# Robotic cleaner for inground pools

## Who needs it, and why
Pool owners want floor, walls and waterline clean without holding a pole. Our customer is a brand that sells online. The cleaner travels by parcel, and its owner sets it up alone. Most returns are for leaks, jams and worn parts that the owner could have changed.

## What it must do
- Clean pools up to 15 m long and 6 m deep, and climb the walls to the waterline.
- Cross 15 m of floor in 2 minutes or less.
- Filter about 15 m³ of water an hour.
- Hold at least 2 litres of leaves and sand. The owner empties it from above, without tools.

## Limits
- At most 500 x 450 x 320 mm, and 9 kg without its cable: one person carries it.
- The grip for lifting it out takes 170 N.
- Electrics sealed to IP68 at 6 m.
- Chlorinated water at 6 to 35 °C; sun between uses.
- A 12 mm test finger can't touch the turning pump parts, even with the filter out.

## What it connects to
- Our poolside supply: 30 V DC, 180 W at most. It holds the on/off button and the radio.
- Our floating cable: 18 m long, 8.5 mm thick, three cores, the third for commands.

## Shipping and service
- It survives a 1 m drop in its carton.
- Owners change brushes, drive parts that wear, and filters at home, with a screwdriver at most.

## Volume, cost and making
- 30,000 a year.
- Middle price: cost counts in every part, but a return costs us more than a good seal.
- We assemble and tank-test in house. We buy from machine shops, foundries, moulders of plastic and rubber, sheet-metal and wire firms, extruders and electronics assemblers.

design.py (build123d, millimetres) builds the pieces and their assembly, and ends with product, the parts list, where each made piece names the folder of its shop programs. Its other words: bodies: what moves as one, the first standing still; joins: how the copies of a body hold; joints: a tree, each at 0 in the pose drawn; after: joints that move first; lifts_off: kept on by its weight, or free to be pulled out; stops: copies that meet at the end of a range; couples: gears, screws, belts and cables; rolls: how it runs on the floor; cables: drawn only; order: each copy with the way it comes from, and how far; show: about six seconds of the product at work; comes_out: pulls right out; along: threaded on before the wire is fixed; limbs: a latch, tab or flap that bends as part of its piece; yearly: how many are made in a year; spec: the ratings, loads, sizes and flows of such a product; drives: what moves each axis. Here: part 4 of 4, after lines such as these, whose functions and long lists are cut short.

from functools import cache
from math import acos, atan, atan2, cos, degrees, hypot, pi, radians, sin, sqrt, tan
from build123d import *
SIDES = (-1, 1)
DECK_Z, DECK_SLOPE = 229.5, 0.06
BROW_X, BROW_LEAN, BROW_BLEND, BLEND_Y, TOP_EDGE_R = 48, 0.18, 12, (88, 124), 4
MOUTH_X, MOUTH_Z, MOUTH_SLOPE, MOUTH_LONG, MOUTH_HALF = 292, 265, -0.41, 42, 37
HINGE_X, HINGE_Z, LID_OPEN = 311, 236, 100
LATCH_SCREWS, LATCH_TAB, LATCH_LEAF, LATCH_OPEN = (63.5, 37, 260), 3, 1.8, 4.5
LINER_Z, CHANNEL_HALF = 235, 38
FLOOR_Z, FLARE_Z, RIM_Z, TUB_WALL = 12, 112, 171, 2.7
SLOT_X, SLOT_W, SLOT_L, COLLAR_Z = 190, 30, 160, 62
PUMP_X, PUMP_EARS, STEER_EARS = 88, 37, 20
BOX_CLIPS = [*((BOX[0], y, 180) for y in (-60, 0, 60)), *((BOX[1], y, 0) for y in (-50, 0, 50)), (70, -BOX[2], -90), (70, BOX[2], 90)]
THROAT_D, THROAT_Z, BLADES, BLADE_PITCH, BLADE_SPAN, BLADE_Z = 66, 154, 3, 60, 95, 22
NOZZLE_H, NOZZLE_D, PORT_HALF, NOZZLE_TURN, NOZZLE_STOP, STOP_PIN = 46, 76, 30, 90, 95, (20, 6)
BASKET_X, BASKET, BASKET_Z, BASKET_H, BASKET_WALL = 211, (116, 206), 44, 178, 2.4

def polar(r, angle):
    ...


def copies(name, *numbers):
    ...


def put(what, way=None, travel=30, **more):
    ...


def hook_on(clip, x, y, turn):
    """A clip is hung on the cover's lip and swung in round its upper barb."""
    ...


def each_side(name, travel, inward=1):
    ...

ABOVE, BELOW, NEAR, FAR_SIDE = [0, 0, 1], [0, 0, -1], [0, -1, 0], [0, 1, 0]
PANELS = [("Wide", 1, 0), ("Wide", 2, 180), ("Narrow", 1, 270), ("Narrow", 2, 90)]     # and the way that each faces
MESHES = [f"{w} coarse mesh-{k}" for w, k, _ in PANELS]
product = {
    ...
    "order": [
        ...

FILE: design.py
        {"group": "motor unit", "steps": [
            put("Motor housing-1"), put("Shaft seal-1", FAR_SIDE), put("Control board-1", ABOVE, 90), put(copies("Board screw", 4), ABOVE, 90), put("Desiccant bag-1", ABOVE, 90),
            put(["Drive motor-1", "Drive output-1"], path=[[0, -38, 0], [0, 0, 70]]), put(copies("Drive motor screw", 2), ABOVE, 70), put("@motor top", ABOVE, 120),
            *(hook_on(f"Housing clip-{k}", *spot) for k, spot in enumerate(BOX_CLIPS, 1)),
            put("Impeller-1", ABOVE, 40), put("Shaft screw, thread lock-2", ABOVE, 40), put("Impeller cover-1", ABOVE, 50), put(copies("Impeller cover screw", 4), ABOVE, 60),
            put("Pinion-2", ABOVE, 60), put("Shaft screw, thread lock-3", ABOVE, 50), put("Steering nozzle-1", ABOVE), put("Outlet duct-1", ABOVE, 60), put(copies("Duct screw", 4), ABOVE, 70),
            put("Cable plug-1", ABOVE, 100)]},     # it comes on its cable, through the gland, just before the top goes on
        put("@motor unit", ABOVE, 200), put("Drive bushing-1", FAR_SIDE, 50), put("Drive hub-1", FAR_SIDE, 70), put("Drive pinion-1", FAR_SIDE, 70), put("Shaft screw, thread lock-1", FAR_SIDE, 60), put(copies("Foot screw", 4), BELOW),
        *({"group": f"{w} panel {k}", "steps": [put(f"{w} filter felt-{k}"), put(f"{w} filter panel-{k}", [*polar(1, way), 0], 20)]} for w, k, way in PANELS),
        {"group": "liner", "steps": [put(MESHES), put("Coarse liner-1", ABOVE, 190)]},
        {"group": "door", "steps": [put("Basket door-1"), put("Inlet flap-1", ABOVE)]},
        {"group": "filter basket", "steps": [
            put("Basket frame-1"), put("Basket rim-1", ABOVE), put(copies("Rim screw", 4), ABOVE), put("Basket handle-1", ABOVE), *each_side("Handle pin", 30),
            *(put(f"@{w} panel {k}", path=[[*polar(-20, way), 0], [0, 0, 190]]) for w, k, way in PANELS),     # later they come out the same way, with the door open
            put("@door", BELOW, 40), put("Door pin-1", [-1, 0, 0], 40), put("Door pin-2", [1, 0, 0], 40)]},
        put("@filter basket", ABOVE, 200), put("@liner", ABOVE, 200),
        {"group": "handle", "steps": [put("Handle-1"), put("Handle grip-1", BELOW, 50), put(copies("Grip screw", 2), BELOW, 50)]},
        {"group": "lid", "steps": [put("Lid-1"), put("Lid latch-1", BELOW, 70), put(copies("Latch screw", 2), BELOW, 60)]},
        {"group": "top", "steps": [
            put("Shell-1"), put(copies("Float", 2), BELOW, 160), put("Cable tray-1", ABOVE, 70), put("Gland nut-1", BELOW, 40), put("Cable gland-1", ABOVE, 50), put("Float-3", BELOW, 160),
            put("@handle", ABOVE, 50), put(copies("Handle screw", 4), BELOW, 180), put("Top cover-1", path=[[6, 0, 6 * DECK_SLOPE], [60 * BROW_LEAN, 0, 60]]), put(copies("Cover screw", 2), ABOVE, 50),
            put(copies("Shell screw", 3, 4), ABOVE, 90),     # they wait in their wells, and are driven with the lid open once the top is on
            put("@lid", ABOVE, 80), *each_side("Lid pin", 28, -1), put("Top grille-1", BELOW, 120), put("Lid channel-1", BELOW, 190), put(copies("Channel screw", 4), BELOW, 180),
            *(put(f"{side} outlet-1", path=[[0, s * 30, 0], [1.5, s * 5, 0], [0, s * 45, 0]]) for side, s in zip(("Near", "Far"), SIDES))]},
        put("@top", ABOVE, 180), put(copies("Shell screw", 2), BELOW, 200),
        {"group": "active roller", "steps": [
            put("Active brush tube-1"), put("Active brush skin-1", in_place="wound"), put("Active drive adapter-1", FAR_SIDE, 50), put("Active idle adapter-1", NEAR, 50), *each_side("Brush holder", 30)]},
        put("@active roller", BELOW, 70), put(copies("Holder screw", 4), BELOW, 80), put("Pinion-1", FAR_SIDE, 70), put("Pinion washer-1", FAR_SIDE, 60), put("Pinion screw-1", FAR_SIDE, 60),
        {"group": "roller", "steps": [put("Brush tube-1"), put("Brush skin-1", in_place="wound"), *each_side("Brush adapter", 50)]},
        put("@roller", [1, 0, 0], 80), *each_side("Brush sleeve", 40), *each_side("Small wheel", 40), *each_side("Small wheel screw", 30),
        *each_side("Wheel bushing", 40), *each_side("Large wheel", 40), *each_side("Wheel disc", 20), *each_side("Large wheel screw", 30),
        put(copies("Track", 2), in_place="wound"), *each_side("Side cover", 60),     # each track is a loop, stretched on as its large wheel is pushed home
    ],
    "show": [
        {"move": {"far wheel": -240, "impeller": 2160}, "seconds": 2, "steady": True},
        {"move": {"nozzle": NOZZLE_TURN, "impeller": 3240}, "seconds": 0.8},
        {"move": {"far wheel": 0, "nozzle": 0, "impeller": 5040}, "seconds": 1.6, "steady": True},
        {"move": {"lid latch": LATCH_OPEN}, "seconds": 0.2},
        {"move": {"lid": LID_OPEN}, "seconds": 0.9},
        {"move": {"basket handle": 90}, "seconds": 0.4},
        {"move": {"basket": 150}, "seconds": 0.8},
    ],
    # The hull floods, and IP68 is the motor unit's. The pump moves about 15 m3/h.
    "spec": {"grams": 7500, "size": [440, 402, 278], "volts": 30, "watts": 180, "ip": 68, "depth_m": 6, "use": "outdoor, wet", "celsius": [6, 35],
             "loads": [{"on": "Handle-1", "newtons": 170, "way": [-0.6, 0, 0.8]}],     # lifted out with its hull full of water
             "flows": [{"of": "water", "bar": 0.05, "in": [SLOT_X, 0, FLOOR_Z + 5], "out": [BASKET_X, 0, BASKET_Z + 90], "open": {"inlet flap": 70}, "bore": 15},
                       *({"of": "water", "bar": 0.05, "in": [PUMP_X, -20, THROAT_Z + 2], "out": out, "open": {"nozzle": turn}, "bore": 12}
                         for out, turn in (([MOUTH_X, 0, LINER_Z + 12], 0), *(([PUMP_X, s * 137, 200], s * NOZZLE_TURN) for s in SIDES)))]},
}
